Children from about six want a robot they can send across the room, make speak and play battles with. Parents want one toy that survives being carried by an arm and needs no throwaway batteries. We need a remote-controlled humanoid toy robot for smooth indoor floors. It should roll, turn, shuffle as if on foot, swing its arms, speak, light up, and fire five soft darts one at a time. One hand shoots; the other holds small things. Head and forearms should turn by hand for posing.

It works with our existing 2.4 GHz handset and any ordinary USB-C lead. A child must be able to force any limb without wrecking the drive. The battery must be replaceable with a screwdriver.

We are a toy maker with our own assembly lines. We and our regular suppliers cover stamping, die casting, wire and spring work, turning, plastics moulding and blowing, rubber, textiles, plating, printing and circuit boards.

| Item | Target or limit |
|---|---|
| Volume | 100,000 a year |
| Works cost, without handset and box | US$16 or less |
| Size, arms hanging, over everything | 400 high, 380 wide, 170 mm deep |
| Mass | 1.2 kg or less |
| Floor speed | 0.15 m/s or more |
| Supply | 3.7 V, 4 W average |
| Play per charge | 0.4 h |
| Charging | USB-C, 5 V, 3 h or less; plug body 12.35 x 6.5 mm |
| Load held in the hand | 30 g |
| Short pull on the hand | 90 N |
| Arm forced at the end of its travel | 4 N m |
| Dart energy | 0.08 J or less |
| Darts | no small parts to ISO 8124-1 |
| Stays upright on a slope | 8° |

## Design

**Feet that drive, legs that follow**

The shuffle decides the layout. Real steps mean carrying the weight over one foot. At 1.2 kg, with feet 55 mm either side of the middle, that is 11.8 N x 0.055 m = 0.65 N m at a hip, from a strong drive in each leg. The cost aim rules that out. Rigid legs on wheels are cheapest, but they can't shuffle.

So I put a motor and wheels in each foot and leave the legs passive. Each thigh swings 12° either way on a 6 mm steel hip shaft. A levelling link makes a parallelogram 59 mm long between hip and knee, so the sole stays flat. A rocker in the pelvis sends one thigh back as the other goes forward. Pulsing the two feet in turn makes the steps.

A 130-size brushed motor gives 1.2 mN m at 9,000 rpm. Four gear stages make 61:1, and at 0.9 per mesh that is 48 mN m at 148 rpm. On 24 mm tyres this is 0.19 m/s and 4 N per foot. An 8° slope asks for 1.6 N in all.

The axle stands 80 mm behind two free rollers under the toe. With the mass about 180 mm up, 8° moves the weight line back 25 mm. The axle is only 22.5 mm behind the hip, so a skid under the heel, about 39 mm back, catches the lean.

The axle's ends run in bosses of the boot, so the gear case carries no weight. It does touch the turning axle, which is why this case is acetal. The boot's bosses are ABS and do carry weight, so their wear must be tested. The other two cases are ABS, with acetal journals running in them.

**Two arms from one motor**

A motor per arm would let each move alone, but costs another motor, bridge and gear train. One motor in the chest turns the left arm's shaft through 518:1. Two idlers turn the right one the opposite way, and opposite swings suit a walking figure. The train gives 0.37 N m. Raising both arms to 45° takes about 0.28 kg x 9.8 x 0.11 m x sin 45° = 0.21 N m, and 30 g in the hand adds 0.04.

A child will force an arm, so a toothed face clutch sits on each shaft. Its spring presses with 36 N, rising to 42 N as the 1.8 mm teeth ride out. With a friction of 0.2 that is 42 N x 7.5 mm x tan 51° = 0.39 N m, and the sliding keys add a little. The 11 teeth also let a hand set an arm higher, in steps of 33°.

Past the clutch, a lug on the arm meets a rib in the torso. At 4 N m and 27.6 mm it takes 145 N.

A pull along the forearm passes 32 mm from the shoulder's middle, so 90 N makes 2.9 N m there. I therefore end the upper arm in a 50 mm ball-shaped drum, trapped between the torso's halves, rather than hang it on the thin shaft. Elbows and neck are trapped flanges, dragged by an O-ring and turned by hand between stops.

**Five darts from one turn**

Five separate latches would need five releases. An air pump would need seals and valves. I use five spring plungers round one helical cam. It draws each back 9.8 mm and drops it, 72° after the last.

A spring stores 29 mJ over the stroke (0.30 N/mm, pressed from 5.0 to 14.8 mm). No dart can carry more than that, whatever the friction. Even with all five fully drawn, the cam needs 22 N x 2.2 mm/rad = 48 mN m, and about 26 for friction. The motor gives 115 through 146:1. A lobed cam and a switch park it between shots.

The darts are soft TPE, 70 mm long. Their hollow tails stick on a collar of the plunger, and the plunger's spike leaves no seat for a nail.

The three fingers close by springs. Each presses with about 1.2 N at the tip, enough for 30 g.

**Power and wires**

4 W for 0.4 h is 1.6 Wh, or 430 mAh at 3.7 V. A 500 mAh 14500 lithium cell does it and lies across the pelvis, behind a screwed hatch that is also the back of the belt. The controller chops each motor to 0.8 A and runs three at most, so the rail sees 2.7 A with sound and lamps, on 3 A plugs. A slide switch drives a MOSFET that cuts every motor.

Foot leads run through waist, hip and knee with slack at each pivot. The launcher's wires and the hand lamp's run in two outside hoses. Leads that cross from the front or the limbs to the main board have a spare loop, so it can be plugged in with the torso open.

**Shells that close over everything**

At this volume the body is injection moulded. For a piece used once, one cavity at 40 s a shot takes about 1,100 hours a year; gears and darts need more cavities. Blow moulding would make the trunk in one piece, but without the ribs, seats and bosses that hold the works. So trunk, head and arms split front and back, and the legs inner and outer, in ABS with walls of about 2 mm.

ABS also takes cement and chrome. Colour comes from separate mouldings. Lit pieces are tinted polycarbonate, and gears, cams and plungers are acetal. The gears between motor and output run on bought 2 mm pins trapped between case and lid. Springs, motors, screws and clips are bought or simple wire and bar work.

**Building and opening it**

Feet, launcher, hand and arm drive are built as units. The legs are hung on the open pelvis and clipped, and their leads laid in before its front goes on. The arm drive goes into the torso's front. The board goes into its back and is plugged in with the back held off. Then the torso is screwed shut, and the helmet closes round the neck. Each cemented trim sits on one half only, so the torso opens again without breaking a joint. The exception is the thigh pads: their hooks can be freed only through the knee of an opened boot, so work on a hip is slow.

**Against the brief**

- Volume: met for the moulding, on the cycle estimate above; the hand assembly isn't timed yet.
- Cost: not costed; parts and assembly must be priced before release. The cost limit has set the four motors, the passive legs and the joints posed by hand.
- Size: met. About 361 high; 340 wide and 145 deep over the hoses.
- Mass: about 1.0 kg estimated; to be weighed.
- Speed: 0.19 m/s at 3.7 V; to be tested on a nearly flat cell.
- Supply and play time: 1.85 Wh / 4 W = 0.46 h with a new cell. That the average stays within 4 W isn't shown. Two foot motors at rated load alone take 4.4 W, so the draw in play must be measured.
- Charging: 500 mAh at 250 mA is 2 h plus the taper; to be tested. It charges only when switched off. The opening is about 12.7 x 6.7 mm, only 0.1 mm clear above and below the plug, so the fit is to be tested too. A C-to-C lead also needs a 5.1 kΩ resistor on each CC pin of the socket; these aren't in the model yet.
- 30 g in the hand: met, for things over about 10 mm thick. With a friction of 0.2, 3 x 1.2 N x 0.2 = 0.7 N, against 0.3 N of weight. The closed fingers leave about 10 mm between them.
- 90 N pull: to be tested. I estimate 36 MPa in the torso against 42 for the ABS. That is for a short pull; a lasting one must stay under half of it. The one screw that holds the hand takes the whole pull too, so the test must cover it.
- 4 N m at the stop: to be tested. The lug's root is close to yield, and this is the weakest spot. If it gives, the 7 mm lug must be thicker.
- Dart energy: met, under 0.03 J.
- Small parts: to be tested. Tilted, a 58 mm dart would stand only about 1 mm out of the test cylinder, and it is soft. That is too little against choking, so the dart is 70 mm long. The cylinder's longest diagonal is 65 mm, so a straight dart can't lie inside it whichever way it is put in.
- 8° slope: to be tested, since it depends on where the mass ends up.
- Forced limbs: the arms slip their clutches. Legs forced the same way bend the rocker's arms about 3 mm before the hips stop, which is to be tested.
- Handset: open. The main board is to carry a 2.4 GHz radio, but I still need your handset's protocol.

Some plungers stay drawn at rest, but storage shouldn't tire their springs. Fully drawn, one presses with 0.30 N/mm x 14.8 mm = 4.4 N. In 0.5 mm wire coiled 5.1 mm across its middle, that is 8 x 4.4 x 5.1 / (3.14 x 0.5³) = about 460 MPa, under half of the 1,000 or so that such spring wire bears in shear.

design.py (build123d, millimetres) builds the pieces and their assembly, and ends with product, the parts list, where each made piece names the folder of its shop programs. Its other words: bodies: what moves as one, the first standing still; joins: how the copies of a body hold; joints: a tree, each at 0 in the pose drawn; stops: copies that meet at the end of a range; loops: pins that close a linkage; couples: gears, screws, belts and cables; followers: pushed along until they touch; rolls: how it runs on the floor; springs: their two ends; cables: drawn only; order: each copy with the way it comes from, and how far; show: about six seconds of the product at work; along: threaded on before the wire is fixed; yearly: how many are made in a year; spec: the ratings, loads, sizes and flows of such a product; drives: what moves each axis; tools: tool points with their payload. Part 1 of 4:

FILE: design.py
"""A remote-controlled toy robot that rolls, shuffles, swings its arms and fires five darts.

Left and right are the robot's own; its left is +x. Shells are drawn at their height above the floor, each pair about its seam.
"""
import math
from bisect import bisect
from functools import cache
from itertools import accumulate

from build123d import *


# ---------------------------------------------------------------- sizes: mouldings and screws
WALL, PLAY, GLUE_GAP = 2.0, 0.2, 0.1
SKIN_DRAFT, FLAT_DRAFT, CORE_DRAFT, SHUT_OFF_DRAFT, ARCH_STEPS = 1.5, 0.7, 0.55, 3.2, 12
SCREW_D, SCREW_HOLE, PILOT, BOSS_D, TOWER_D, WELL_D = 2.6, 2.8, 2.1, 5.2, 8.0, 5.4  # self-tappers from the back and the inner side
TOWER_FLOOR, TOWER_CUP, BUTT = 1.8, 1.2, -1.3  # BUTT: the boss stands over the seam, into a tower that ends there
NECK_R, FLANGE_R, STOP_THICK, RING_GAP = 9.0, 11.5, 2.2, 1.0  # moulded journals; a soft, greased O-ring 18 x 1.5 drags in RING_GAP
GATE_FLAT = 0.45  # on a hidden flange, so that the gate's mark stands clear
PIVOT_PLAY = 0.15  # on the steel shafts of the legs


def centred(rows):
    return [(s, -half, half, *rest) for s, half, *rest in rows]


# ---------------------------------------------------------------- sizes: head. Rows: height, half width, back, front, fullness
HELMET = centred([(297, 21.5, 15, 27.5, 2.4), (302, 24.5, 19, 29.5, 2.4), (310, 28, 23.5, 31, 2.4), (320, 30.5, 28, 31, 2.3), (332, 30.5, 28.5, 28.5, 2.2),
                  (343, 25.5, 24, 22.5, 2.2), (351, 17.5, 16.5, 15, 2.1), (355, 10, 9.5, 8.5, 2), (356.5, 4, 4, 3.5, 2)])
COLLAR_Z, NECK_TURN = 300.5, 30
CHIN_Z = COLLAR_Z + RING_GAP
FACE_FRAME = [(21.5, 302, 1), (25.3, 308, 3), (26.5, 335, 6), (23, 343.7, 4), (15, 349.5, 20), (0, 353, 20)]
VISOR = [(0, 315.5), (5.7, 315.5, 0.5), (6, 311.5, 0.5), (13, 312, 20), (19.3, 313.8, 3.5), (22.3, 333, 30), (21, 342, 4), (14, 346.3, 15), (6.4, 347.5, 0.5), (6, 343, 0.5), (0, 343)]
VISOR_RIM = [(0, 309.8), (13.5, 309.8, 1), (13.5, 315), (16.5, 318), (16.5, 339), (5.5, 345.8), (0, 345.8)]
BROW, CHIN = [(6.3, 341, 0.6), (6.3, 355, 0.6)], [(7.2, 302.3, 0.6), (5.4, 317, 0.6)]
HELMET_SCREWS = [(-17, 309.3, BUTT), (17, 309.3, BUTT)]
EAR_Z, EAR_X, EAR_R, EAR_THICK, EAR_STEM = 323.5, 31.5, 11.5, 7.0, 8.0
BAND_Z = 325.5
BAND = [(0, 8.5), (33.3, 7.5), (35.7, 2, 12), (35.7, -6, 14), (31.5, -15, 3), (27, -17), (0, -17.5)]
BAND_MOUTH = 31.6  # the helmet's front half draws out through it
FACE_LED_Z = 303.1  # the LED stands in the neck, so that no wire goes to the head

# ---------------------------------------------------------------- sizes: torso
TORSO = centred([(205, 18, 12, 14, 2.3), (208, 28, 19, 22, 2.4), (213, 32.5, 23.5, 26.5, 2.5), (219, 34, 24.5, 27.5, 2.5), (226, 40, 27, 29, 2.5), (235, 46, 29.5, 30.5, 2.6), (245, 50.5, 32, 32.5, 2.8),
                 (257, 53, 33, 34, 3), (272, 53, 33, 35, 3), (282, 52, 32.5, 32.5, 3), (291, 48, 30, 28, 3), (299, 42.5, 25, 23, 2.9), (305, 39, 20, 17.5, 2.7), (312, 34, 11, 10, 2.4), (317, 20, 2, 2, 2.2)])
# Deltoid and shoulder, along x. Rows: place, bottom, top, back, front, fullness
DELTOID = [(26, 276, 286, 5, 5, 2), (35, 265, 295, 17, 18, 2), (43, 258, 303.5, 25, 26, 2.1), (51, 255, 311, 29, 30, 2.2), (60, 253, 314.5, 30, 31, 2.2), (68, 260, 309, 24, 24, 2.2), (74, 276, 292, 8, 8, 2)]
SHOULDER = [(54, 274, 294, 10, 10, 2), (57, 261, 307, 23, 23, 2.1), (61, 252, 316, 31.5, 31.5, 2.2), (66, 247.5, 321.5, 35.5, 35.5, 2.3), (72, 246, 324.5, 36.5, 36.5, 2.3), (80, 247, 328, 36.5, 36.5, 2.3),
            (90, 252, 327.5, 34.5, 34.5, 2.3), (98, 262, 323, 30.5, 30.5, 2.3), (104, 275, 317.5, 23, 23, 2.2), (108, 288, 311, 12.5, 12.5, 2), (109.5, 297, 305, 4, 4, 2)]
BLENDS, SECTION_STEPS = (12, 24), 22  # trunk into deltoid, and both into the shoulder: the higher, the tighter the valley
NECK_DISH = (299.5, 34.3, 10.3, 2.6)  # floor; the half width round which it rises to the collar, and by how much; the softness of its edge
ARMHOLE_AT, ARMHOLE_DROP, ARMHOLE_DOME, ARMHOLE_SOFT = (96.5, 273.5), 27, 130, 1.6
# The skin's sections: where each crosses the shoulders' axis, and how far its top leans toward the neck
TORSO_SECTIONS = [(0, 0), (10, 3), (18, 7), (24, 9), (28.5, 9), (33, 9), (37, 9.5), (41, 10), (45.5, 10), (50, 10), (54, 7), (58, 2), (62, -2), (68, -6), (76, -13), (83, -20), (89, -25), (93.5, -27),
                  (96, -27), (97.6, -27), (98.4, -27)]
WAIST_Z, WAIST_PEGS, SHOULDER_Z = 215, 15, 278
WAIST_R, GATE_POCKET = 7.5, (-28, 0)  # the two hollow pegs that carry the torso, and a pocket in the pelvis under its gate marks
ARMHOLE = [(25.5, -1), (24.5, 3, 6), (14, 19.5, 16), (-3, 23.5, 24), (-20.5, 15.5, 14), (-23, -1)]  # up and across from the ball's middle
ARM_BAY = [(90, 235), (90, 292.5, 7), (98, 297.5, 6), (125, 297.5), (125, 235)]  # a dent in the back of each shoulder, into which the arm swings
CAP, CAP_PEG = [(70, 338), (73.5, 314, 30), (74.5, 294, 9), (92, 293.5, 10), (102.5, 316), (111, 338)], (85, 308)
FLANK = [(5.5, 212), (12.5, 221, 1), (16, 229.5, 2), (29, 235, 30), (43, 243.5, 30), (52, 252.5), (55.5, 255.5, 1), (55.5, 212)]
FLANK_DEPTH = 0.7
CHEST_PANEL = [(6.5, 238, 0.8), (9, 247.3, 1), (15, 252.5, 8), (18, 262, 12), (13.5, 272.5, 2), (13.5, 276.5, 1), (28, 287, 30), (38.5, 298, 2), (38.5, 314), (23, 314), (19.5, 300, 10), (11, 292.5, 18), (0, 289, 18)]
PANEL_NECKLINE = (30.9, 24.6, 20.5)  # from above: half width, reach to the front, corner radius
YOKE, YOKE_NECKLINE, YOKE_Z = (38.5, 31, 20), (30.6, 23.9, 22.5), 296  # the panel's sequel behind the neck
YOKE_RIM = [(-1, 294), (-1, 303.5), (8, 309.5, 12), (27, 304), (27, 294)]  # from the side
PANEL_PEGS, PEG_D, PANEL_THICK = [(-22, 291), (22, 291), (0, 243.5)], 2.6, 1.6
LENS_Z, LENS_D, LENS_FLOOR = 262, 22, 30.5
DIMPLES = [(36.5, 286.5, 4.5), (32.5, 284, 3.4), (29, 281.5, 2.8)]
NIPPLE_AT, NIPPLE_DROP, HOSE_D = (42.5, 229.5), 35, 4.5
GRIP_D, GRIP_LONG, GRIP_SEAT = 6.8, 2, 2  # a cord grip behind the wall at each end of a hose
TORSO_SCREWS = [(s * x, z, joint) for s in (-1, 1) for x, z, joint in ((36.5, 242, 8), (54, 263, 8), (44, 295, 8), (68, 309, 12))]
MAIN_BOARD, BOARD_Y, BOARD_Z, BOARD_THICK = (60, 45), 21.6, 267, 1.6
AERIAL_AT = (26.8, 12.8)
BOARD_HOLES = [(x, y) for x in (-26, 26) for y in (-18.5, 18.5)]
SPEAKER_D, SPEAKER_Y, SPEAKER_THICK = 28, 30, 4.5

# ---------------------------------------------------------------- sizes: pelvis
PELVIS = centred([(155.5, 12, 6, 6, 2.4), (157, 21, 13, 15, 2.6), (161, 28, 19, 23, 2.7), (170, 32, 24, 30, 2.7), (182, 35.5, 27, 33, 2.7), (192, 38.5, 28, 33.5, 2.8),
                  (200, 40, 28.5, 33.5, 3), (207, 39, 28, 33, 3), (220, 35.5, 26, 30.5, 2.8)])
CROTCH_Z, HIP_Z, HIP_X, HIP_R, BELT_Z, HIP_SHAFT_D, LINK_SHAFT_D = 155.6, 177, 33.5, 21, 197, 6, 3
BUCKLE, BUCKLE_Y = [(11, 214, 1), (11, 193.5, 10.8)], 37
MEDAL_Z, MEDAL_R = 204.3, 8.2
APRON, APRON_PROUD = [(17, 160, 2), (22.5, 199.2)], 0.6
BELT_TOP, BELT_HEM = 207.5, 197.6
BELT = [(0, 175.5, 1), (12, 182, 25), (18.5, 190, 6), (19.3, 199.5, 1), (30, 199.5), (33, BELT_HEM), (46, BELT_HEM), (46, BELT_TOP), (11.3, BELT_TOP), (11.3, 193.2, 11.1)]
BELT_PEGS = [(-20, 203.5), (20, 203.5)]
HATCH = [(6.7, 186.6, 1), (6.7, 194.2), (30, 194.2, 2), (34, BELT_HEM), (46, BELT_HEM), (46, BELT_TOP), (35, BELT_TOP), (30, 212.6, 2)]
HATCH_SCREWS, HATCH_SEAT = [(s * 31.8, 202.5) for s in (-1, 1)], 25.8
PELVIS_SCREWS = [(s * x, z, joint) for s in (-1, 1) for x, z, joint in ((24.8, 189.5, 12), (14, 170.9, -5))]
LINK_OFFSET, ROCKER_Z, ROCKER_ARM, ROCKER_BALL, WIRE_Z = (12, -12), 163, 36, 4.0, 186
CELL_D, CELL_LONG, CELL_AT, CELL_LEAD_ROOM = 14.5, 53, (16.5, 203.5), 1.7  # 14500 cell with its protection board
POWER_BOARD, POWER_Y, POWER_Z, USB_X, SWITCH_X, SWITCH_TRAVEL = (39, 22), 13, 186, -13.2, 13.2, 2
USB_AT, SWITCH_AT, SWITCH_LUGS = (USB_X, POWER_BOARD[1] / 2 + 1.2), (SWITCH_X, POWER_BOARD[1] / 2 - 2.3), 8.2
CELL_SOCKET_AT, SUPPLY_SOCKET_AT, CHARGE_LED_AT = (0, -4.5), (-12, -7), (6.6, 8.4)

# ---------------------------------------------------------------- sizes: legs. Rows: place along, from, to across, inner, outer, fullness
THIGH_X, BOOT_X, KNEE_Z, STRIDE = 52, 55, 118, 12
THIGH = [(120, -35, 22, 31, 26, 3), (135, -34.5, 22, 31.5, 24.5, 3), (150, -32, 21.5, 31, 20, 3), (165, -28, 21, 30, 16, 3), (177, -23, 19.5, 29, 13.5, 3),
         (187, -17, 16, 28, 11, 2.9), (193, -10.5, 10, 25, 7.5, 2.7), (196, -3.5, 3.5, 19, 3.5, 2.4)]
KNUCKLE = [(108, -27, 18.5, 24, 23.5, 3), (117, -30, 19.5, 25.5, 25, 3), (126, -30.5, 19.5, 26, 22.5, 3), (131, -30, 19, 26, 21.5, 3)]
THIGH_TOP, THIGH_HEM, KNUCKLE_Z, SHELF_Z, THIGH_FLAT, CHEEKS = 195.9, 125.5, 112.5, 152, 18, {-1: 24, 1: 21}
THIGH_SCREWS = [(-2, 144, 15), (-7, 161, 4)]  # under the pad
PAD, PAD_FACE, PAD_LEAN = [(-15, 134, 8), (12, 134, 8), (12, 191, 7), (-14, 191, 11)], (24.5, 165), 13
PAD_BORDER, PAD_SUNK = 5.5, 0.5
HOOKS, HOOK_Z, HOOK_WIDE, HOOK_ROOT, HOOK_CATCH, BARB = {1: 6, -1: -10}, 152.5, 6, 16.2, 6.6, 0.6  # the pad's two snap hooks, by the way that they face
LINK_X, LINK_WIDE, LINK_THICK, LINK_SLEEVE_D = -4, 5, 4, 5.2
SHIN = [(20, -38, 35, 27, 34, 2.4), (32, -44, 39, 29.5, 37.5, 2.4), (46, -46, 41, 30.5, 39, 2.3), (58, -40, 41.5, 30.5, 38.5, 2.3), (71, -32, 39, 30.5, 35, 2.4),
        (84, -29.5, 32, 30.5, 28.5, 2.4), (94, -31, 25.5, 30.5, 24.5, 2.5), (104, -34.5, 23.5, 30, 24.5, 2.6), (112, -35, 23.5, 30, 24.5, 2.7)]
COLLAR = [(102, -36, 25, 31, 25.5, 2.7), (108, -37.5, 25.5, 31.5, 26.5, 2.7), (114, -38, 26, 32, 27, 2.7), (132, -37, 26, 32, 27, 2.7)]
FOOT = [(-79.5, 20.5, 23.5, 2, 2.5, 2), (-78, 13, 31, 14, 17, 2), (-73.5, 4, 39.5, 24, 28, 2.1), (-66, -6, 47.5, 32.5, 37, 2.1), (-55, -16, 54, 38, 43, 2.1), (-42, -22, 58, 40, 45, 2.1),
        (-20, -24, 53, 38.5, 44, 2.2), (5, -20, 45, 37, 43, 2.5), (26, -14, 40, 35, 41, 2.7), (37, -7, 33, 28, 33, 2.6), (42.5, 2, 26, 16, 18, 2.2), (44, 10, 18, 5, 6, 2)]
SOLE_Z, BOOT_TOP, COLLAR_HEM, TOE_PROUD, BAND_SUNK, FOOT_SUNK = 3, 117, 107.5, 1.2, 2, 5
# The foot's three layers, from the side: the toe cap with the sole's rim, the scalloped instep band, and under both the foot itself
TOE_CAP = [(-90, -5), (-90, 62), (-62.5, 62), (-61, 48, 20), (-52, 29.5, 2.5), (-41.5, 28.5, 7), (-36, 13, 2.5), (52, 13), (52, -5)]
INSTEP_BAND = [(-90, -5), (-90, 62), (-38, 62), (-38.5, 52, 10), (-43, 45, 2.5), (-27, 44, 9), (-19, 25, 6), (18, 25, 6), (26, 30, 6), (52, 30), (52, -5)]
TOE_RIBS, RIB_R = {-1: (6, 20), 1: (10.5, 25)}, 3.2
RIB = [(25.5, -0.5), (27.3, 0.9), (30, 1.3), (33.5, 1.3), (37, 1.3), (39.5, 0.9), (41.2, -0.5)]  # height, and how far it stands out
INSTEP, INSTEP_WIDE = [(-22, 73), (-34, 70.5, 4), (-48.5, 46), (-22, 46)], {-1: 9, 1: 14}
ANKLE, ANKLE_FACE, ANKLE_DISH = (3, 39), {-1: 36, 1: 46}, 11.5
DISC_RIBS = 12
KNEE_R, KNEE_FACE, KNEE_DISH, KNEE_PIN_D = 11, {-1: 35, 1: 27.5}, 7.5, 6
BOOT_SCREWS = [(-67, 14, 15), (27, 68, 6), (13, 93, 5), (32, 42, 4)]
AXLE_AT, AXLE_D, AXLE_LONG, WHEEL_D, RIM_D, WHEEL_WIDE, DRIVE_TILT = (22.5, 12), 3, 43, 24, 19, 7, 30
ROLLER_AT, ROLLER_D, ROLLER_WIDE, TYRE_STRETCH = (-57.5, 7), 14, 10, 0.5
HEEL_SKID = [(36.5, 4.2), (38.5, 0.7, 1.5), (41, 0.7, 1), (41.6, 4.2)]  # it catches the robot when that leans back

# ---------------------------------------------------------------- sizes: arms
BALL_X, BALL_R, BALL_FLAT, BALL_PAD = 82, 25, 19.6, 3.2  # the upper arm's pivot drum
ELBOW_POSE, ARM_LEAD = 3, 2.7
ARM_SWING, CLUTCH_TEETH = (-45, 80), 11
LUG_D, LUG_REACH, RING_THICK = 7, 30, 2  # the drum's stop lug, and the ring rib in the shoulder that carries the drum and whose ends the lug meets
BULKHEAD_X, BULKHEAD_THICK, CROWN_D, CROWN_AF = BALL_X - BALL_FLAT - 1.4, 2, 11.6, 9  # the clutch crown runs in the bulkhead, and its square stands in the drum
ELBOW, PITCH, SPLAY, TWIST, ELBOW_TURN, ELBOW_STOP = (110, 11, 248), 19.5, 8, 8, 30, 5.3
# From the elbow into the drum. Rows: a point in the crook, one on the outside, back, front, fullness
UPPER_ARM = [(-15.5, -2, 16, -2, 15.5, 15.5, 2), (-15.5, 2.5, 16, 8, 15.3, 15.5, 2), (-16.5, 6, 13.5, 17.5, 14, 15.5, 2.1), (-19.5, 9.5, 4.5, 28.5, 12.5, 15.5, 2.1), (-24, 13, -7, 37.5, 11.5, 15.5, 2.1),
             (-31, 17, -18, 43.5, 11, 15, 2.1)]
UPPER_ARM_SCREWS = [(-1, 11, 3), (-28, 31, 10)]
ELBOW_WALL, ELBOW_FLANGE = 2.7, 3.5  # the forearm's end wall, and the journal's flange behind it
ELBOW_RIBS, ELBOW_RIB_TOP = (-3.5, 3.5), 4.5  # the journal has a floor, and ribs tie it to the upper arm's wall
DRUM_LAPS, LAP_HIGH = [(35, 135), (205, 295)], 1.5  # between these angles the drum's halves are stepped into each other
# Forearms: radius, place along the arm, corner radius
LAUNCHER_ARM = [(0, 0), (17, -0.1), (19, -4.5), (23, -5.5, 1.5), (26.3, -13), (29, -14.5, 1.5), (33, -42, 100), (32.5, -68, 60), (30.5, -81, 3), (27.2, -83.5),
                (27.2, -100.6, 2.5), (0, -101)]
CLAW_ARM = [(0, 0), (20.5, -0.1, 1.5), (24.5, -11), (28, -13, 1.5), (34, -42, 100), (34, -66, 60), (32, -78, 3), (28.5, -81.5), (28.8, -93, 2.5), (25, -99.6, 1), (0, -100)]
FOREARM_SCREWS = [(s * x, z, joint) for s in (-1, 1) for x, z, joint in ((14.5, -12, 3), (20.5, -73, 8))]
SIDE_BOSS_Z, SIDE_BOSS_R, SIDE_BOSS_X, SIDE_DISH = -47, 11, 38, 7
ARM_PANEL, BADGE_Z, BADGE_D, BADGE_Y = (21.5, -72, -19), -37, 22, 35.5
SIGHT = [(3.8, -97, 1), (7.5, -86, 2), (10.3, -50), (10.3, -36), (8, -36), (8, -24, 1)]
SIGHT_SIDE = [(-20, -18), (-31, -21), (-35, -36.5), (-38.5, -64, 2), (-35.5, -89, 2), (-28.5, -99), (-20, -99)]
SIGHT_PEGS, SIGHT_PIN_Z, SIGHT_LENS = [(0, -42), (0, -57)], -48, [(2.6, -88, 1), (5, -82, 2), (5.5, -67, 1)]
# The launcher
BARRELS, BARREL_R, CASE_Z, BREECH_Z, STROKE = 5, 9, -37.5, -64.4, 10
DART_TAIL, DART_NECK, DART_BORE, DART_LONG, DART_HEAD = 4.9, 6.1, 2.7, 70, (7, 7)  # too long for the small-parts cylinder of ISO 8124-1; drawn loaded, with the heads out of the muzzle
NOSE_D, NOSE_LONG, PLUNGER_D, PLUNGER_FLANGE, CAM_R, CAM_BASE = 4.2, 14.5, 9, 1.5, 5.9, 1.7
SPIKE_D, SPIKE_LONG, DART_GRIP, DART_GRIP_LONG = 2.4, 10, 0.15, 2  # the dart's hollow tail sticks on a collar at the foot of the plunger's spike
GUIDE_TOP, GUIDE_END, BARREL_END, PLUNGER_REST, SPRING_SPIGOT = -50.5, -66.9, -116.5, 0.2, 5
BARREL_TURN, RAMP_FROM, RAMP_TO, CAM_PARKED = 36, 66, 325, 42  # the cam parks 17 degrees after a shot and 55 before the next, with that plunger on its flat top
KEEPER_GAP, KEEPER_DEEP, KEEPER_THICK = 0.8, 6, 1.1  # a rib in each half of the forearm stands over the cam shaft's end and the index cam
MUZZLE_R, MUZZLE_END, LAUNCHER_POSTS, MUZZLE_LED = 20.5, -115.5, [(150, 21.8), (240, 19.5), (316, 23.8)], (0, 17.5)
# The claw
FINGER_ANGLES, FINGER_R, FINGER_Z, FINGER_HALF, FINGER_OPEN, WRIST_Z = (-36, 84, 204), 22, -106, 5.3, 14, -100
FINGER = [(-4.5, 4.5, 4), (4.5, 4.5, 4), (9.5, -22, 2), (9.5, -28, 2), (-7, -58), (-10.5, -65.5, 1.5), (-17, -63, 1.5), (-14.5, -55), (-3.5, -26, 2), (-4.5, -7)]
FINGER_LINES, FINGER_LINE_DEPTH, FIN_TEETH = [((-7, -26), (13, -25)), ((-16, -50), (-1, -56.5)), ((-19, -57.5), (-5, -63.5))], 0.35, 5
FINGER_FIN, FINGER_KNUCKLE = [(-1, -21), (-11, -28, 6), (-15.5, -40, 12), (-16, -54), (-12, -54), (0, -27)], (3, -25)
HUB = [(0, -100.2), (19.8, -100.2), (20, -106.8, 2), (5.5, -120.8, 9), (0, -120.8)]
LOBE_R, LOBE_APART = 5.7, 4.2  # a round lobe on each side of each finger
CLAW_HOSE, HUB_NECK_R, HUB_KEYS, HUB_KEY_THICK = (0, -56), 16, (11.3, 13.6), 2
FINGER_PIN_HOLE = 5 / 64 * 25.4  # the stock drill next under the knurled pin
FINGER_SPRING_R, FINGER_SPRING_LONG, FINGER_PIN_LONG, CLAW_LED = 6.9, 9, 18, (FINGER_ANGLES[0] + 60, 9)
TAIL_UNDER, TAIL_TOP = 0.3, 4.1  # over the pin: the tail by which its spring closes a finger

# ---------------------------------------------------------------- sizes: gear trains
MODULE, ARM_MODULE, PINION_TEETH, SHIFT, BACKLASH, MESH_PLAY = 0.5, 0.8, 10, 0.3, 0.06, 0.05
GEAR_WIDE, GEAR_GAP, GEAR_START, GEAR_PIN_D, SHAFT_AF, SHAFT_BORE = 2.5, 0.5, 1.5, 2, 4, 4.8
CASE_WALL, CASE_FLOOR, LID_THICK, LID_PIN_PLAY, MOTOR_LONG = 1.4, 1.8, 2, 0.14, 25  # 130 motor: 20 x 15 x 25, shaft 2
# A train from its output back to the motor: teeth of each wheel, module, and the way to the pinion that drives it
FOOT_TRAIN = [(30, MODULE, 0), (30, MODULE, 0), (26, MODULE, 0), (26, MODULE, 0)]  # 61:1
ARM_TRAIN = [(30, ARM_MODULE, -113), (48, MODULE, -48), (40, MODULE, -117), (30, MODULE, -161), (30, MODULE, 106)]  # 518:1
LAUNCHER_TRAIN = [(54, MODULE, 105), (30, MODULE, -3.2), (30, MODULE, -39.7), (30, MODULE, -55)]  # 146:1
CASE_SEAT, LID_SEAT = 1.1, 1.45  # depth of a gear pin's two seats; they take an ISO 2338 pin at its longest, 0.5 over
SLIM_POST_D = 3.9  # a post that the teeth of a Gear 30 pass
ARM_CASE_X, CASE_EAR, GEAR_POST_D = 0, (-15, -48), {"foot": SLIM_POST_D, "arm": 4.4, "launcher": SLIM_POST_D}
ARM_CASE_HIGH, SHAFT_GEAR_WIDE, GEAR_48_WIDE, SHAFT_HUB_D = 22, 7, 3.5, 6.6
IDLER_LONG, IDLERS_APART, IDLERS_FROM_LUG, CLIP_SUNK = 13, 8.46, 93, 1  # two idlers turn the right shaft against the left one; their angle is that at which all four gears mesh
FOOT_CASE_EARS, FOOT_CASE_SCREWS, CASE_HIGH = [(28, 11.4), (28, -11.4)], [(13, 11.2), (13, -11.2)], 14
CLUTCH_R, CLUTCH_TOOTH, DOG_X, CUP_X, CROWN_END, SHAFT_OVER = 9.5, 1.8, 42, 24.5, BALL_X - BALL_FLAT + BALL_PAD + 1, 2.7
SEAT_X, CUP_R, DOG_KEYS, DOG_KEY_WIDE, DOG_KEY_LONG = CUP_X + WALL, 8.4, 3, 4, 5.5
HOME_CAM_R, HOME_THROW, HOME_FREE, LOBE_FLANK = 6.7, 1, 7, 12  # both switch cams: base radius, lift, where the free button ends, and degrees of flank
HOME_LOBES, HOME_DWELL, INDEX_DWELL, INDEX_WIDE = (-47, 0, 47), 12, 24, 5  # a lobe for each end of the swing, and one for the arms hanging
CAM_GEAR_LIFT = GEAR_GAP  # the cam gear reaches over the end of the second pinion from it, and clears it by so much
JOURNAL_BORE = SHAFT_HUB_D + 0.15  # for the launcher's moulded journals
PLUNGER_COIL, FINGER_COIL, CLUTCH_COIL = (5.6, 0.5, 16, 26.7), (5, 0.6, 5, 10.7), (9.5, 1.0, 5, 26.5)  # outside, wire, working coils, free length
CLIP, HIP_CLIP = (3.2, 0.6, 7, 2.7), (5, 0.7, 11, 4.11)  # DIN 6799 3.2 and 5: groove, thickness, outside, gap
HIP_CLIP_X, LINK_SHAFT_END, PIN_BEVEL = 67.2, THIGH_X + LINK_X + LINK_THICK / 2, 0.3

# ---------------------------------------------------------------- sizes: electric parts
CONNECTOR, USB_SOCKET = (5.9, 4.5, 8), (8.94, 6.8, 3.2)  # JST PH, USB-C
SUPPLY_CONNECTOR, CELL_CONNECTOR = (7.4, 5.75, 9.8), (9.9, 14.3, 6.1)  # JST XH with their plugs: 2 ways upright, 3 ways lying
SLIDE_SWITCH, SWITCH_KNOB, SWITCH_SIZE = (8.6, 4.4, 3.6), 7, (12.8, 6.5, 5.8)
WIRE_D, SUPPLY_WIRE_D = 0.9, 1.3  # 26 and 22 AWG


# ---------------------------------------------------------------- shaping tools
FRONT, SIDE, TOP = Plane.XZ, Plane.YZ, Plane.XY  # their heights run along -y, +x and +z


def slope(degrees):
    return math.tan(math.radians(degrees))


def polar(r, degrees, u=0.0, v=0.0):
    return u + r * math.cos(math.radians(degrees)), v + r * math.sin(math.radians(degrees))


def flip(points, way=-1):
    return [(way * p[0], *p[1:]) for p in points]


def both(half):
    """A symmetric outline from its right half."""
    points = [*half, *flip(p for p in half[::-1] if p[0])]
    return [p for k, p in enumerate(points) if p[0] or p[1] != points[k - 1][1]]


def box(u0, u1, v0, v1, r=0):
    return [(u0, v0, r), (u1, v0, r), (u1, v1, r), (u0, v1, r)]


def hexagon(flats):
    return [polar(flats / math.sqrt(3), 60 * k) for k in range(6)]


def corners(points):
    """Each corner of an outline, the ways into and out of it, how far it bends, and its radius."""
    at = [Vector(p[0], p[1]) for p in points]
    ways = [(b - a).normalized() for a, b in zip(at, at[1:] + at[:1])]
    return [(at[k], ways[k - 1], ways[k], math.atan2(ways[k - 1].cross(ways[k]).Z, ways[k - 1].dot(ways[k])), (*p, 0)[2]) for k, p in enumerate(points)]


def grown(points, by):
    """The outline moved outward all round."""
    turn, out = math.copysign(1, sum(c[3] for c in corners(points))), []
    for at, come, go, bend, r in corners(points):
        at += Vector((come + go).Y, -(come + go).X).normalized() * (turn * by / math.cos(bend / 2))
        out.append((at.X, at.Y, r and max(r + by * math.copysign(1, bend * turn), 0.15)))
    return out


def outline(points, height=0.0):
    """A closed wire through corners (u, v, radius)."""
    ends, edges = [], []
    for at, come, go, bend, r in corners(points):
        at, reach = at + Vector(0, 0, height), r * math.tan(abs(bend) / 2)
        ends.append((at - come * reach, r and at + (go - come).normalized() * (r / math.cos(bend / 2) - r), at + go * reach, r))
    for (a, middle, b, r), following in zip(ends, ends[1:] + ends[:1]):
        edges += [Edge.make_three_point_arc(a, middle, b)] if r else []
        edges.append(Edge.make_line(b, following[0]))
    return Wire(edges)


def slab(plane, points, root, tip, draft=1.0):
    """An outline raised from height root to tip; it narrows by the draft on the way."""
    if not draft:
        return Solid.extrude(Face(outline(points, root)), (0, 0, tip - root)).moved(plane.location)
    return Solid.make_loft([outline(points, root), outline(grown(points, -abs(tip - root) * slope(draft)), tip)], True).moved(plane.location)


def turned(plane, profile, at=(0, 0), inset=0.0, arc=(37, 397)):
    """A profile (radius, height, corner radius) revolved about the plane's normal through at."""
    profile = [(q[0] if p[0] else 0, *q[1:]) for p, q in zip(profile, grown(profile, -inset))]
    return Solid.revolve(Face(outline(profile)).moved(Rot(90, 0, 0)), arc[1] - arc[0], Axis.Z).moved(plane.location * Pos(*at) * Rot(0, 0, arc[0]))


def post(plane, at, d, tip, root, draft=0.6):
    """A boss, peg or hole of diameter d at its tip, which widens toward its root."""
    return turned(plane, [(0, tip), (d / 2, tip), (d / 2 + abs(root - tip) * slope(draft), root), (0, root)], at)


def bore(plane, at, d, start, end):
    return post(plane, at, d, start, end, 0)


def blade(plane, a, b, thick, tip, root):
    """A rib from a to b, of that thickness at its tip."""
    across = Vector(a[1] - b[1], b[0] - a[0]).normalized() * (thick / 2)
    return slab(plane, [(p[0] + s * across.X, p[1] + s * across.Y) for p, s in ((a, 1), (b, 1), (b, -1), (a, -1))], tip, root, -0.6)


def beyond(plane, height, way):
    """All that lies past a height, on the side way."""
    return slab(plane, box(-600, 600, -600, 600), height, height + way * 400, 0)


def facing(plane, at, degrees):
    """A plane square to the seam at that point; it faces that way in the seam, and its v is the seam's height."""
    out = plane.x_dir * polar(1, degrees)[0] + plane.y_dir * polar(1, degrees)[1]
    return Plane(plane.from_local_coords(at), plane.z_dir.cross(out), out)


def ended(shape, plane, way, at, degrees, inset=0.0):
    """A half body, cut off by a drafted flat that faces that way in the seam."""
    end = facing(plane, at, degrees)
    return shape.cut(beyond(Plane(end.origin, end.x_dir, end.z_dir + plane.z_dir * (way * slope(FLAT_DRAFT))), -inset, 1))


def half(shape, plane, way, inset=0.0):
    """What lies on one side of the seam; a room runs a little past it."""
    return shape.cut(beyond(plane, -0.3 * way * (inset > 0), -way))


def depth(shape, plane, at, way):
    """How far from the seam a half body's skin lies."""
    return max(way * plane.to_local_coords(p).Z for p, _ in shape.find_intersection_points(Axis(plane.from_local_coords(at), plane.z_dir)))


def even(rows, count):
    """Rows at even steps, on curves that pass through the given ones and never overshoot them."""
    steps = [math.hypot(b[0] - a[0], max(abs(v - u) for u, v in zip(a[1:4], b[1:4]))) for a, b in zip(rows, rows[1:])]
    rates = [[(v - u) / h for u, v in zip(a, b)] for a, b, h in zip(rows, rows[1:], steps)]
    slopes = [rates[0], *([2 * p * q / (p + q) if p * q > 0 else 0 for p, q in zip(a, b)] for a, b in zip(rates, rates[1:])), rates[-1]]
    out = []
    for i in range(count):
        s, k = i * sum(steps) / (count - 1), 0
        while k < len(steps) - 1 and s > steps[k]:
            s, k = s - steps[k], k + 1
        t, h = s / steps[k], steps[k]
        out.append([(1 + 2 * t) * (1 - t) ** 2 * a + t * (1 - t) ** 2 * h * p + t * t * (3 - 2 * t) * b + t * t * (t - 1) * h * q
                    for a, b, p, q in zip(rows[k], rows[k + 1], slopes[k], slopes[k + 1])])
    return [out[0], *([(u + 4 * v + w) / 6 for u, v, w in zip(*three)] for three in zip(out, out[1:], out[2:])), out[-1]]


def arch(s, a0, a1, high, n, lean):
    """Points on half a section, from rim to rim over the crown, and one more past each rim. n: 2 is an ellipse, 3 is full."""
    middle, wide, lean = (a0 + a1) / 2, (a1 - a0) / 2, min(lean * high, 0.3 * (a1 - a0))
    rays = [(u, v, (abs(u) ** n + abs(v) ** n) ** (-1 / n)) for u, v in (polar(1, 1.5 * k) for k in range(121))]
    fine = [(middle + (wide - lean * v * r) * u * r, high * v * r) for u, v, r in rays]
    run, points = [0, *accumulate(math.dist(p, q) for p, q in zip(fine, fine[1:]))], []
    for k in range(ARCH_STEPS + 1):
        i = min(bisect(run, at := run[-1] * k / ARCH_STEPS) - 1, 119)
        points.append([u + (v - u) * (at - run[i]) / (run[i + 1] - run[i]) for u, v in zip(fine[i], fine[i + 1])])
    past = [(a + math.copysign(2 * lean * h / high, a - middle), -h) for a, h in (points[1], points[-2])]
    return [Vector(s, *p) for p in (past[0], *points, past[1])]


def near(items, k):
    return items[max(k - 1, 0)], items[min(k + 1, len(items) - 1)]


def set_in(grid, inset, draft=0.0):
    """Sections of points (u, v, height over the seam), set in from their skin by inset, and by a draft as they rise. The first and the last stay flat."""
    net = []
    for k, section in enumerate(grid):
        before, after = near(grid, k)
        outs = [(near(section, j)[1] - near(section, j)[0]).cross(after[j] - before[j]).normalized() for j in range(len(section))]
        points = [p - out * inset - Vector(out.X, out.Y) * (slope(draft) * p.Z) for p, out in zip(section, outs)]
        if k in (0, len(grid) - 1):
            square = (section[1] - section[-2]).cross(Vector(0, 0, 1)).normalized()
            level = sum(p.dot(square) for p in points) / len(points)
            points = [p + square * (level - p.dot(square)) for p in points]
        net.append(points)
    return net


def hull(rows, plane, way, inset=0.0, lying=False, count=18):
    """One half of a smooth body, lofted through rows that follow the plane's v (lying: its u), and set in from its skin by inset."""
    rows = even([(*r[:3], r[3 + (way > 0)], r[5]) for r in rows], count)
    steep = [min(math.hypot(1, max(abs(b[1] - a[1]), abs(b[2] - a[2])) / (b[0] - a[0])), 4) for a, b in (near(rows, k) for k in range(count))]
    grid = set_in([arch(*r, slope(SKIN_DRAFT) * s) for r, s in zip(rows, steep)], inset)
    net = [[plane.from_local_coords((*((p.X, p.Y) if lying else (p.Y, p.X)), way * p.Z)) for p in section] for section in grid]
    skin = Face.make_surface_from_array_of_points(net, 0.015, min_deg=3)
    ends = [skin.edges().sort_by_distance(section[ARCH_STEPS // 2])[0] for section in (net[0], net[-1])]
    a, b = [edge for edge in skin.edges() if edge not in ends]
    back = Face.make_surface_from_curves(a, b if a.is_forward == b.is_forward else b.reversed())
    return half(Solid(Shell([skin, back, *(Face(Wire([end, Edge.make_line(end @ 1, end @ 0)])) for end in ends)])), plane, way, inset)


def lofted(grid, plane, way, inset):
    """One half of a smooth body through sections that need not be parallel."""
    arches = [Edge.make_spline([plane.from_local_coords((p.X, p.Y, way * p.Z)) for p in section], parameters=list(range(len(section)))) for section in set_in(grid, inset, SKIN_DRAFT)]
    return half(Solid.make_loft([Wire([edge, Edge.make_line(edge @ 1, edge @ 0)]) for edge in arches]), plane, way, inset)


def bent_hull(rows, plane, way, inset=0.0, count=13):
    """The same round a bend. Each row runs from a point on the inner rim to one on the outer, and has its back, front and fullness."""
    grid = []
    for v1, u1, v0, u0, high, n in even([(*r[3::-1], r[4 + (way > 0)], r[6]) for r in rows], count):
        wide = math.hypot(u1 - u0, v1 - v0)
        grid.append([Vector(u1 + (u0 - u1) * p.Y / wide, v1 + (v0 - v1) * p.Y / wide, p.Z) for p in arch(0, 0, wide, high, n, 0)])
    return lofted(grid, plane, way, inset)


def fullness(rows, way, lying=False):
    """For a lofted half body, a measure of how deep in it a point (u, v, height) lies: 1 on its skin, and more inside."""
    rows = even([(*r[:3], r[3 + (way > 0)], r[5]) for r in rows], 18)
    for _ in range(4):
        rows = [rows[0], *([u + (v - u) * t for u, v in zip(a, b)] for a, b in zip(rows, rows[1:]) for t in (0.25, 0.75)), rows[-1]]
    stations = [r[0] for r in rows]

    def full(u, v, h):
        s, a = (u, v) if lying else (v, u)
        if not stations[0] < s < stations[-1]:
            return 0.0
        k = bisect(stations, s)
        t = (s - stations[k - 1]) / (stations[k] - stations[k - 1])
        _, a0, a1, high, n = [p + (q - p) * t for p, q in zip(rows[k - 1], rows[k])]
        return (abs((2 * a - a0 - a1) / (a1 - a0)) ** n + (h / high) ** n + 1e-6) ** (-1 / n)
    return full


def section_of(inside, middle, up):
    """Points on half a section through a body, like an arch's; they lie closer toward the rims."""
    def skin(degrees):
        (a, h), low, high = polar(1, degrees), 0, 80
        while high - low > 0.002:
            r = (low + high) / 2
            low, high = (r, high) if inside(middle[0] + up[0] * a * r, middle[1] + up[1] * a * r, h * r) else (low, r)
        return Vector(middle[0] + up[0] * a * r, middle[1] + up[1] * a * r, h * r)
    fine = [skin(5 * k) for k in range(37)]
    run, points = [0, *accumulate((q - p).length for p, q in zip(fine, fine[1:]))], []
    for k in range(SECTION_STEPS + 1):
        i = min(bisect(run, at := run[-1] * (k / SECTION_STEPS - 0.055 * math.sin(2 * math.pi * k / SECTION_STEPS))) - 1, 35)
        points.append(skin(5 * (i + (at - run[i]) / (run[i + 1] - run[i]))))
    return [Vector(points[1].X, points[1].Y, -points[1].Z), *points, Vector(points[-2].X, points[-2].Y, -points[-2].Z)]


def joint_height(screw, head):
    """Where a screw's tower meets its boss. A screw is (u, v, how far that lies past the seam); head is the side that it is driven from."""
    return -head * screw[2]


def screw_posts(plane, screws, way, head, past=False):
    """The towers or the bosses of one half; past: only their ends that stand over the seam."""
    d, cup = (TOWER_D, TOWER_CUP) if way == head else (BOSS_D, 0)
    tips = [(s[:2], joint_height(s, head) - way * cup) for s in screws]
    return [post(plane, at, d, tip, way * (0.5 if past else 55)) for at, tip in tips if not past or way * tip < 0]


def pilot_hole(plane, at, mouth, bottom):
    way = math.copysign(1, bottom - mouth)
    return turned(plane, [(0, mouth - way), (PILOT / 2 + 0.3, mouth - way), (PILOT / 2 + 0.3, mouth), (PILOT / 2, mouth + way * 0.4),
                          (PILOT / 2 - abs(bottom - mouth) * slope(CORE_DRAFT), bottom), (0, bottom)], at)


def cored_pilot(at, mouth, foot):
    """A pilot hole in the top of a tall boss, which is cored from below as well."""
    return [pilot_hole(TOP, at, mouth, mouth - 8), post(TOP, at, 2.4, mouth - 9.2, foot - 1)]


def pin_seat(plane, at, d, floor, mouth, relief=0.0, grip=3):
    """A blind hole that grips a pin at its floor, and opens from there."""
    seat = floor + math.copysign(grip, mouth - floor)
    step = [(d / 2 + relief, seat + math.copysign(relief, mouth - floor))] if relief else []
    return turned(plane, [(0, floor), (d / 2, floor), (d / 2, seat), *step, (d / 2 + relief + abs(mouth - seat) * slope(CORE_DRAFT), mouth), (0, mouth)], at)


def lead_in(plane, at, d, mouth, way, deep=0.5):
    """A chamfer at the mouth of a hole that runs that way."""
    return turned(plane, [(0, mouth - way), (d / 2 + deep, mouth - way), (d / 2 + deep, mouth), (d / 2 - 0.3, mouth + way * (deep + 0.3)), (0, mouth + way * (deep + 0.3))], at)


def screw_holes(plane, screws, way, head, skin, deepest=18):
    """Wells with a locating cup in the towers, or pilot holes that stop under the skin in the bosses."""
    holes, r = [], WELL_D / 2
    for s in screws:
        j = joint_height(s, head)
        if way == head:
            floor = j + way * TOWER_FLOOR
            holes.append(turned(plane, [(0, j - way * 1.5), (r + 0.1, j - way * 1.5), (r, j), (SCREW_HOLE / 2, j), (SCREW_HOLE / 2, floor), (r, floor),
                                        (r + 70 * slope(0.6), floor + way * 70), (0, floor + way * 70)], s[:2]))
        else:
            holes.append(pilot_hole(plane, s[:2], j, way * min(depth(skin, plane, s[:2], way) - 2.8, s[2] + deepest)))
    return holes


def screw_places(plane, screws, head):
    return [Location(Plane(plane.from_local_coords((*s[:2], joint_height(s, head) + head * TOWER_FLOOR)), plane.x_dir, plane.z_dir * head)) for s in screws]


def stop_blade(offset):
    """A stop rib that stands offset from a journal's middle: its tip's distance from the seam, and the angles between which it bars the flange."""
    near, far = abs(offset) - STOP_THICK / 2, abs(offset) + STOP_THICK / 2
    tip = math.sqrt((NECK_R + 0.4) ** 2 - max(near, 0) ** 2)
    angles = [math.degrees(math.asin(near / FLANGE_R) if offset else math.atan(near / tip)), math.degrees(math.atan(far / tip))]
    return tip, sorted(a * math.copysign(1, offset) for a in angles)


def journal(plane, gap, inset=0.0, notch=None, r=NECK_R, thick=WALL):
    """A hollow journal on a wall's face. Its flange lies behind the next shell's wall; notch: the angles between which the flange is cut away for a stop."""
    foot, rim = gap + WALL + PLAY, r + FLANGE_R - NECK_R
    if inset:
        return bore(plane, (0, 0), 2 * (r - inset), -WALL - 1, foot + thick + 1)
    flange = turned(plane, [(r - 1, foot - 0.05), (rim, foot + 0.12), (rim, foot + thick - 0.2), (r - 1, foot + thick - 0.05)], arc=(notch[1], notch[0] + 360) if notch else (37, 397))
    return turned(plane, [(0, -1), (r, -1), (r, foot + thick), (0, foot + thick + 0.5)]).fuse(flange)


def bearing_bore(plane, r=NECK_R):
    """The hole for a journal, through a wall that lies under the plane."""
    return bore(plane, (0, 0), 2 * r + 1.5 * PLAY, 0.5, -WALL - 0.6)


# ---------------------------------------------------------------- head
HELMET_FLOOR = facing(FRONT, (0, CHIN_Z), -90)
EAR_PLANES = [facing(FRONT, (s * EAR_X, EAR_Z), 90 - 90 * s) for s in (1, -1)]


@cache
def helmet_hull(way, inset=0.0):
    return hull(HELMET, FRONT, way, inset)


@cache
def helmet_skin(way, inset=0.0):
    seat = [(0, -8), (EAR_R + 0.6, -8), (EAR_R, -0.3), (0, 0)]
    return ended(helmet_hull(way, inset), FRONT, way, (0, CHIN_Z), -90, inset).fuse(*(half(turned(p, seat, inset=inset), FRONT, way, inset) for p in EAR_PLANES))

def helmet_notches():
    return [bearing_bore(HELMET_FLOOR), *(bore(p, (0, 0), EAR_STEM + GLUE_GAP, 1, -WALL - 0.6) for p in EAR_PLANES), bore(TOP, (0, 0), 3 + GLUE_GAP, 352, 360)]


def visor_window():
    return slab(FRONT, both(VISOR), 2, 40, -CORE_DRAFT)


def make_helmet_front():
    with BuildPart() as helmet:
        add(helmet_skin(1))
        add(helmet_hull(1, -1.4) & slab(FRONT, both(FACE_FRAME), 4, 40, 0.8))
        add([helmet_hull(1, -2.6) & slab(FRONT, both(block), 3, 40, 0.6) for block in (BROW, CHIN)])
        with BuildPart(mode=Mode.SUBTRACT):
            add(helmet_skin(1, WALL))
            add(screw_posts(FRONT, HELMET_SCREWS, 1, -1), mode=Mode.SUBTRACT)
        add(screw_posts(FRONT, HELMET_SCREWS, 1, -1, past=True))
        add([visor_window(), *helmet_notches(), *screw_holes(FRONT, HELMET_SCREWS, 1, -1, helmet_skin(1))], mode=Mode.SUBTRACT)
    return helmet.part


def make_helmet_back():
    with BuildPart() as helmet:
        add(helmet_skin(-1))
        with BuildPart(mode=Mode.SUBTRACT):
            add(helmet_skin(-1, WALL))
            add([*screw_posts(FRONT, HELMET_SCREWS, -1, -1), blade(FRONT, (0, CHIN_Z), (0, CHIN_Z + 4.5), STOP_THICK, -stop_blade(0)[0], -30)], mode=Mode.SUBTRACT)
        add([*helmet_notches(), *screw_holes(FRONT, HELMET_SCREWS, -1, -1, helmet_skin(-1))], mode=Mode.SUBTRACT)
    return helmet.part


def make_visor():
    with BuildPart() as visor:
        add(helmet_hull(1, WALL + GLUE_GAP) & slab(FRONT, both(VISOR_RIM), 4, 40, 0.8))
        add(helmet_hull(1, 0.7) & slab(FRONT, both(VISOR), 2, 40, CORE_DRAFT))
        add([helmet_hull(1, 3.4), beyond(FRONT, 11.5, -1)], mode=Mode.SUBTRACT)
    return visor.part


def band_body(inset=0.0):
    return turned(FRONT, BAND, (0, BAND_Z), inset, (-10, 190))


def band_ear_room():
    return bore(SIDE, (0, EAR_Z), 2 * EAR_R + 0.7, -40, 40)


def band_mouth():
    """The way out for the helmet's front half and its ear seats."""
    return [bore(FRONT, (0, BAND_Z), 2 * BAND_MOUTH, 4, 12), slab(FRONT, both([(EAR_X + 1, EAR_Z), (EAR_X + 0.3, EAR_Z + EAR_R + 0.7)]), 4, 12, 0)]


def make_helmet_band():
    """It is cemented to the back half alone, so that the helmet still opens."""
    with BuildPart() as band:
        add(band_body())
        with BuildPart(mode=Mode.SUBTRACT):
            add(turned(FRONT, BAND, (0, BAND_Z), 1.6, (-15, 195)))
            add(post(TOP, (0, 0), 2.9, 340, 362), mode=Mode.SUBTRACT)
        add([helmet_hull(1, -0.25), helmet_hull(-1, -0.25)], mode=Mode.SUBTRACT)
        add([beyond(TOP, EAR_Z + 5, -1), band_ear_room(), *band_mouth()], mode=Mode.SUBTRACT)
        add(post(TOP, (0, 0), 2.9, 354, 360, 0.3))
    return band.part


def make_band_trim():
    with BuildPart() as trim:
        add(turned(FRONT, [(31.8, 7.65), (34.8, 7.57), (34.5, 10, 1.2), (32, 10, 0.6)], (0, BAND_Z), arc=(19.5, 160.5)))
    return trim.part


def make_ear_ring():
    with BuildPart() as ring:
        add(turned(TOP, [(2.6, -2.6), (EAR_STEM / 2 - 0.3, -2.6), (EAR_STEM / 2, -2.2), (EAR_STEM / 2, 0), (EAR_R, 0), (EAR_R - 0.3, EAR_THICK, 1), (EAR_R - 1.9, EAR_THICK),
                         (EAR_R - 2.1, 1.6), (2.6, 1.6)]))
        with PolarLocations(EAR_R + 0.2, 4, 45):
            Cone(0.6, 0.9, EAR_THICK + 1, align=(Align.CENTER, Align.CENTER, Align.MIN), mode=Mode.SUBTRACT)
    return ring.part


def make_ear_disc():
    with BuildPart() as disc:
        add(turned(TOP, [(EAR_R - 3.5, 1.6), (EAR_R - 2.15, 1.6), (EAR_R - 2.25, 7.8, 1), (5, 9.3), (4.6, 8.8), (3.2, 8.8), (2.8, 9.6), (0, 9.6), (0, 7.4), (5, 7.2, 1), (EAR_R - 3.7, 6.4)]))
    return disc.part


# ---------------------------------------------------------------- torso
BALL_AT = Vector(BALL_X, 0, SHOULDER_Z)
ARMHOLE_PLANE = facing(FRONT, (BALL_X, SHOULDER_Z), -ARMHOLE_DROP)
WAIST_FLOORS = [facing(FRONT, (s * WAIST_PEGS, WAIST_Z + PLAY), -90) for s in (1, -1)]
NIPPLES = [facing(FRONT, (s * NIPPLE_AT[0], NIPPLE_AT[1]), 90 - s * (90 + NIPPLE_DROP)) for s in (1, -1)]
BOARD_POSTS = [(x, BOARD_Z + z) for x, z in BOARD_HOLES]


@cache
def torso_sections(way):
    """Trunk, deltoids and shoulders run into each other; a dish is sunk under the head, and each shoulder is flattened round its arm hole."""
    trunk, deltoid, shoulder = fullness(TORSO, way), fullness(DELTOID, way, True), fullness(SHOULDER, way, True)
    (floor, wide, rise, soft), (out, down) = NECK_DISH, polar(1, -ARMHOLE_DROP)

    def inside(x, z, h):
        u, v = x - ARMHOLE_AT[0], z - ARMHOLE_AT[1]
        dish, flat = z - floor - rise * math.tanh((x / wide) ** 7), u * out + v * down + ((u * down - v * out) ** 2 + h * h) / (2 * ARMHOLE_DOME)
        chest, full = trunk(x, z, h) ** BLENDS[0], shoulder(x, z, h) ** BLENDS[1]
        chest = chest / (1 + chest * math.exp(dish / soft)) + deltoid(x, z, h) ** BLENDS[0]
        return chest ** (BLENDS[1] / BLENDS[0]) + full / (1 + full * math.exp(flat / ARMHOLE_SOFT)) > 1
    cuts = [cut for a, b in zip(TORSO_SECTIONS, TORSO_SECTIONS[1:]) for cut in (a, [(p + q) / 2 for p, q in zip(a, b)])]
    left = [section_of(inside, (x, SHOULDER_Z), polar(1, 90 + lean)) for x, lean in cuts]
    return [[Vector(-p.X, p.Y, p.Z) for p in section] for section in left[:0:-1]] + left


@cache
def torso_hull(way, inset=0.0):
    return lofted(torso_sections(way), FRONT, way, inset)


def lens_recess(inset=0.0):
    return post(FRONT, (0, LENS_Z), LENS_D + 2.4 + 2 * inset, LENS_FLOOR - inset, 40, 2)


def paired(shapes):
    """Features of the left shoulder, and their mirror images."""
    return [*shapes, *(shape.mirror(Plane.YZ) for shape in shapes)]


def ball(r, plane, at):
    """A sphere whose poles stand over and under the plane."""
    return Solid.make_sphere(r).moved(plane.location * Pos(*at) * Rot(0, 0, 200))


@cache
def torso_skin(way, inset=0.0):
    dents = [lens_recess(inset)] if way > 0 else paired([slab(FRONT, grown(ARM_BAY, inset), 1, -45, -1)])
    collar = bore(TOP, (0, 0), 2 * (NECK_R - inset), COLLAR_Z - 5, COLLAR_Z) if inset else turned(TOP, [(0, COLLAR_Z - 2.5), (13.5, COLLAR_Z - 2.5), (12.5, COLLAR_Z - 0.15), (0, COLLAR_Z)])
    neck = journal(TOP.offset(COLLAR_Z), RING_GAP, inset, [90 + a + s * NECK_TURN for a, s in zip(stop_blade(0)[1], (-1, 1))])
    return ended(torso_hull(way, inset), FRONT, way, (0, WAIST_Z + PLAY), -90, inset).cut(*dents).fuse(half(neck.fuse(collar), FRONT, way, inset))


def torso_flanks(way):
    return [slab(FRONT, flip(FLANK, s), -way, way * 40, -FLAT_DRAFT).cut(torso_hull(way, FLANK_DEPTH)) for s in (1, -1)]


def nipples(way):
    return [half(turned(p, [(0, -6), (6, -6), (4.2, 1.8, 1), (0, 2)]), FRONT, way) for p in NIPPLES]


def grip_pads(way):
    """Between them the two halves hold the cord grips."""
    return [blade(FRONT, *((q.X, q.Z) for q in (p.from_local_coords((u, 0, -GRIP_SEAT - 0.6)) for u in (-4.9, 4.9))), 2.6, -way, way * 30) for p in NIPPLES]


def neck_shelf(way):
    """It closes the neck, and holds the face's LED."""
    z = FACE_LED_Z + 1.7
    return blade(FRONT, (-NECK_R, z), (NECK_R, z), 1.3, -way, way * NECK_R)


def armholes(way):
    """The drums' seats, and the openings that they fill."""
    rim = slab(ARMHOLE_PLANE, [(u, way * v, *r) for u, v, *r in ARMHOLE], 6, 80, 0)
    return paired([ball(BALL_R + PLAY, SIDE, (0, SHOULDER_Z, BALL_X)).cut(beyond(SIDE, BALL_X - BALL_FLAT, -1)), rim])


def torso_notches():
    return [bore(TOP, (0, 0), 5 + GLUE_GAP, FACE_LED_Z, FACE_LED_Z + 4), *(bearing_bore(p, WAIST_R) for p in WAIST_FLOORS),
            *(cut for p in NIPPLES for cut in (bore(p, (0, 0), HOSE_D + PLAY, 3, -4.5), bore(p, (0, 0), GRIP_D + PLAY, -GRIP_SEAT, -6.2)))]


def motor_cradle():
    """The notch that takes the arm motor's rear boss."""
    (y, z), x = train_shafts(ARM_TRAIN)[-1], ARM_CASE_X - CASE_FLOOR - MOTOR_LONG
    return slab(SIDE, [(y + 9, SHOULDER_Z + z - 5.4), (y + 9, SHOULDER_Z + z + 5.4), (y - 5.1, SHOULDER_Z + z + 5.1, 5), (y - 5.1, SHOULDER_Z + z - 5.1, 5)], x, x - 3, 0)


def shoulder_ribs(way):
    """A bulkhead for the clutch crown, and a ring round the drum. The lug meets the ring's end: in the front half when an arm is back, in the back half when it is up."""
    back, up = (math.radians(LUG_WAY - swing) for swing in ARM_SWING)
    top = SHOULDER_Z + (60 if way > 0 else LUG_REACH * math.sin(up) - LUG_D / 2 * math.cos(up) - 0.3)
    ring = blade(FRONT, (BALL_X, 240), (BALL_X, top), RING_THICK, -way, way * 40)
    if way > 0:
        ring = ring.cut(beyond(Plane(BALL_AT, (1, 0, 0), (0, -math.sin(back), math.cos(back))), LUG_D / 2, -1) & beyond(TOP, SHOULDER_Z, 1))
    bulkhead = blade(FRONT, (BULKHEAD_X, 240), (BULKHEAD_X, 330), BULKHEAD_THICK, -way, way * 40).cut(bore(SIDE, (0, SHOULDER_Z), CROWN_D + PLAY, 0, BALL_X))
    return paired([ring, bulkhead])


def cap_holes(way):
    return paired([bore(FRONT, CAP_PEG, PEG_D + 2 * GLUE_GAP, way * 24, way * 40)])


def make_torso_front():
    (motor_y, motor_z), motor_x = train_shafts(ARM_TRAIN)[-1], ARM_CASE_X - CASE_FLOOR - MOTOR_LONG - 1
    ear = (ARM_CASE_X - CASE_FLOOR - 5, SHOULDER_Z + CASE_EAR[1])
    with BuildPart() as torso:
        add(torso_skin(1))
        add(torso_flanks(1), mode=Mode.SUBTRACT)
        add(nipples(1))
        with BuildPart(mode=Mode.SUBTRACT):
            add(torso_skin(1, WALL))
            add([*screw_posts(FRONT, TORSO_SCREWS, 1, -1), *shoulder_ribs(1), *grip_pads(1), neck_shelf(1), post(FRONT, ear, BOSS_D, -CASE_EAR[0], 40),
                 blade(FRONT, (motor_x, SHOULDER_Z + motor_z - 8), (motor_x, SHOULDER_Z + motor_z + 8), 1.3, -motor_y - 3, 40)], mode=Mode.SUBTRACT)
        add(armholes(1), mode=Mode.SUBTRACT)
        add([*torso_notches(), *cap_holes(1), motor_cradle(), *screw_holes(FRONT, TORSO_SCREWS, 1, -1, torso_skin(1)), pilot_hole(FRONT, ear, -CASE_EAR[0], 26.5),
             bore(FRONT, (0, LENS_Z), 5 + GLUE_GAP, LENS_FLOOR - WALL - 1, LENS_FLOOR + 1), *(bore(FRONT, at, PEG_D + 2 * GLUE_GAP, 20, 40) for at in PANEL_PEGS)], mode=Mode.SUBTRACT)
        for x, z, d in DIMPLES:
            on, out = max(torso_hull(1).find_intersection_points(Axis((x, 0, z), (0, 1, 0))), key=lambda hit: -hit[0].Y)
            with Locations(on + out * (d * 0.87)):
                Sphere(d, mode=Mode.SUBTRACT)
    return torso.part


def grille():
    return [slab(FRONT, box(-wide, wide, BOARD_Z + z - 0.8, BOARD_Z + z + 0.8, 0.7), -SPEAKER_Y, -36, -1) for z, wide in ((-8, 7), (-4, 10), (0, 11), (4, 10), (8, 7))]


def make_torso_back():
    r = SPEAKER_D / 2
    speaker_ring = turned(FRONT, [(r - 1.2, -SPEAKER_Y), (r + GLUE_GAP, -SPEAKER_Y), (r + 0.15, 2.5 - SPEAKER_Y), (r + 1.3, 2.5 - SPEAKER_Y), (r + 1.4, -34), (r - 1.3, -34)], (0, BOARD_Z))
    with BuildPart() as torso:
        add(torso_skin(-1))
        add(torso_flanks(-1), mode=Mode.SUBTRACT)
        add(nipples(-1))
        with BuildPart(mode=Mode.SUBTRACT):
            add(torso_skin(-1, WALL))
            add([*screw_posts(FRONT, TORSO_SCREWS, -1, -1), *shoulder_ribs(-1), *grip_pads(-1), neck_shelf(-1), speaker_ring, *(post(FRONT, at, BOSS_D, -BOARD_Y, -40) for at in BOARD_POSTS)], mode=Mode.SUBTRACT)
        add(screw_posts(FRONT, TORSO_SCREWS, -1, -1, past=True))
        add(armholes(-1), mode=Mode.SUBTRACT)
        add([*torso_notches(), *cap_holes(-1), *grille(), *screw_holes(FRONT, TORSO_SCREWS, -1, -1, torso_skin(-1)), *(pilot_hole(FRONT, at, -BOARD_Y, -BOARD_Y - 7.2) for at in BOARD_POSTS)], mode=Mode.SUBTRACT)
    return torso.part


def pegs(skin, plane, places, way):
    return [post(plane, at, PEG_D, way * (d - 3), way * (d + 1)) for at in places for d in [depth(skin, plane, at, way)]]


def round_neck(sizes, way, draft=0.0):
    """An outline from above, round the front or the back of the neck."""
    wide, deep, r = sizes
    return both([(wide - deep * slope(draft), -way * deep, r), (wide + 3 * slope(draft), way * 3)])


def neckline():
    return slab(TOP, round_neck(PANEL_NECKLINE, 1, SHUT_OFF_DRAFT), LENS_Z + 28, 340, 0)


def make_chest_panel():
    """Its two arms run over the collar, beside the neck, to the seam."""
    r = LENS_D / 2
    with BuildPart() as panel:
        add(torso_hull(1, -GLUE_GAP - PANEL_THICK) & slab(FRONT, both(CHEST_PANEL), 0.05, 42, 0.6))
        add(turned(FRONT, [(0, 33), (r + 4.8, 33), (r + 4.2, 36.5), (r + 1.8, 38, 1), (0, 38)], (0, LENS_Z)))
        add([torso_hull(1, -GLUE_GAP), neckline(), post(FRONT, (0, LENS_Z), LENS_D + PLAY, 30, 40, 2), post(FRONT, (0, LENS_Z), LENS_D + 2.4, LENS_FLOOR + 3.3, 30, 2)], mode=Mode.SUBTRACT)
        add(pegs(torso_hull(1), FRONT, PANEL_PEGS, 1))
    return panel.part
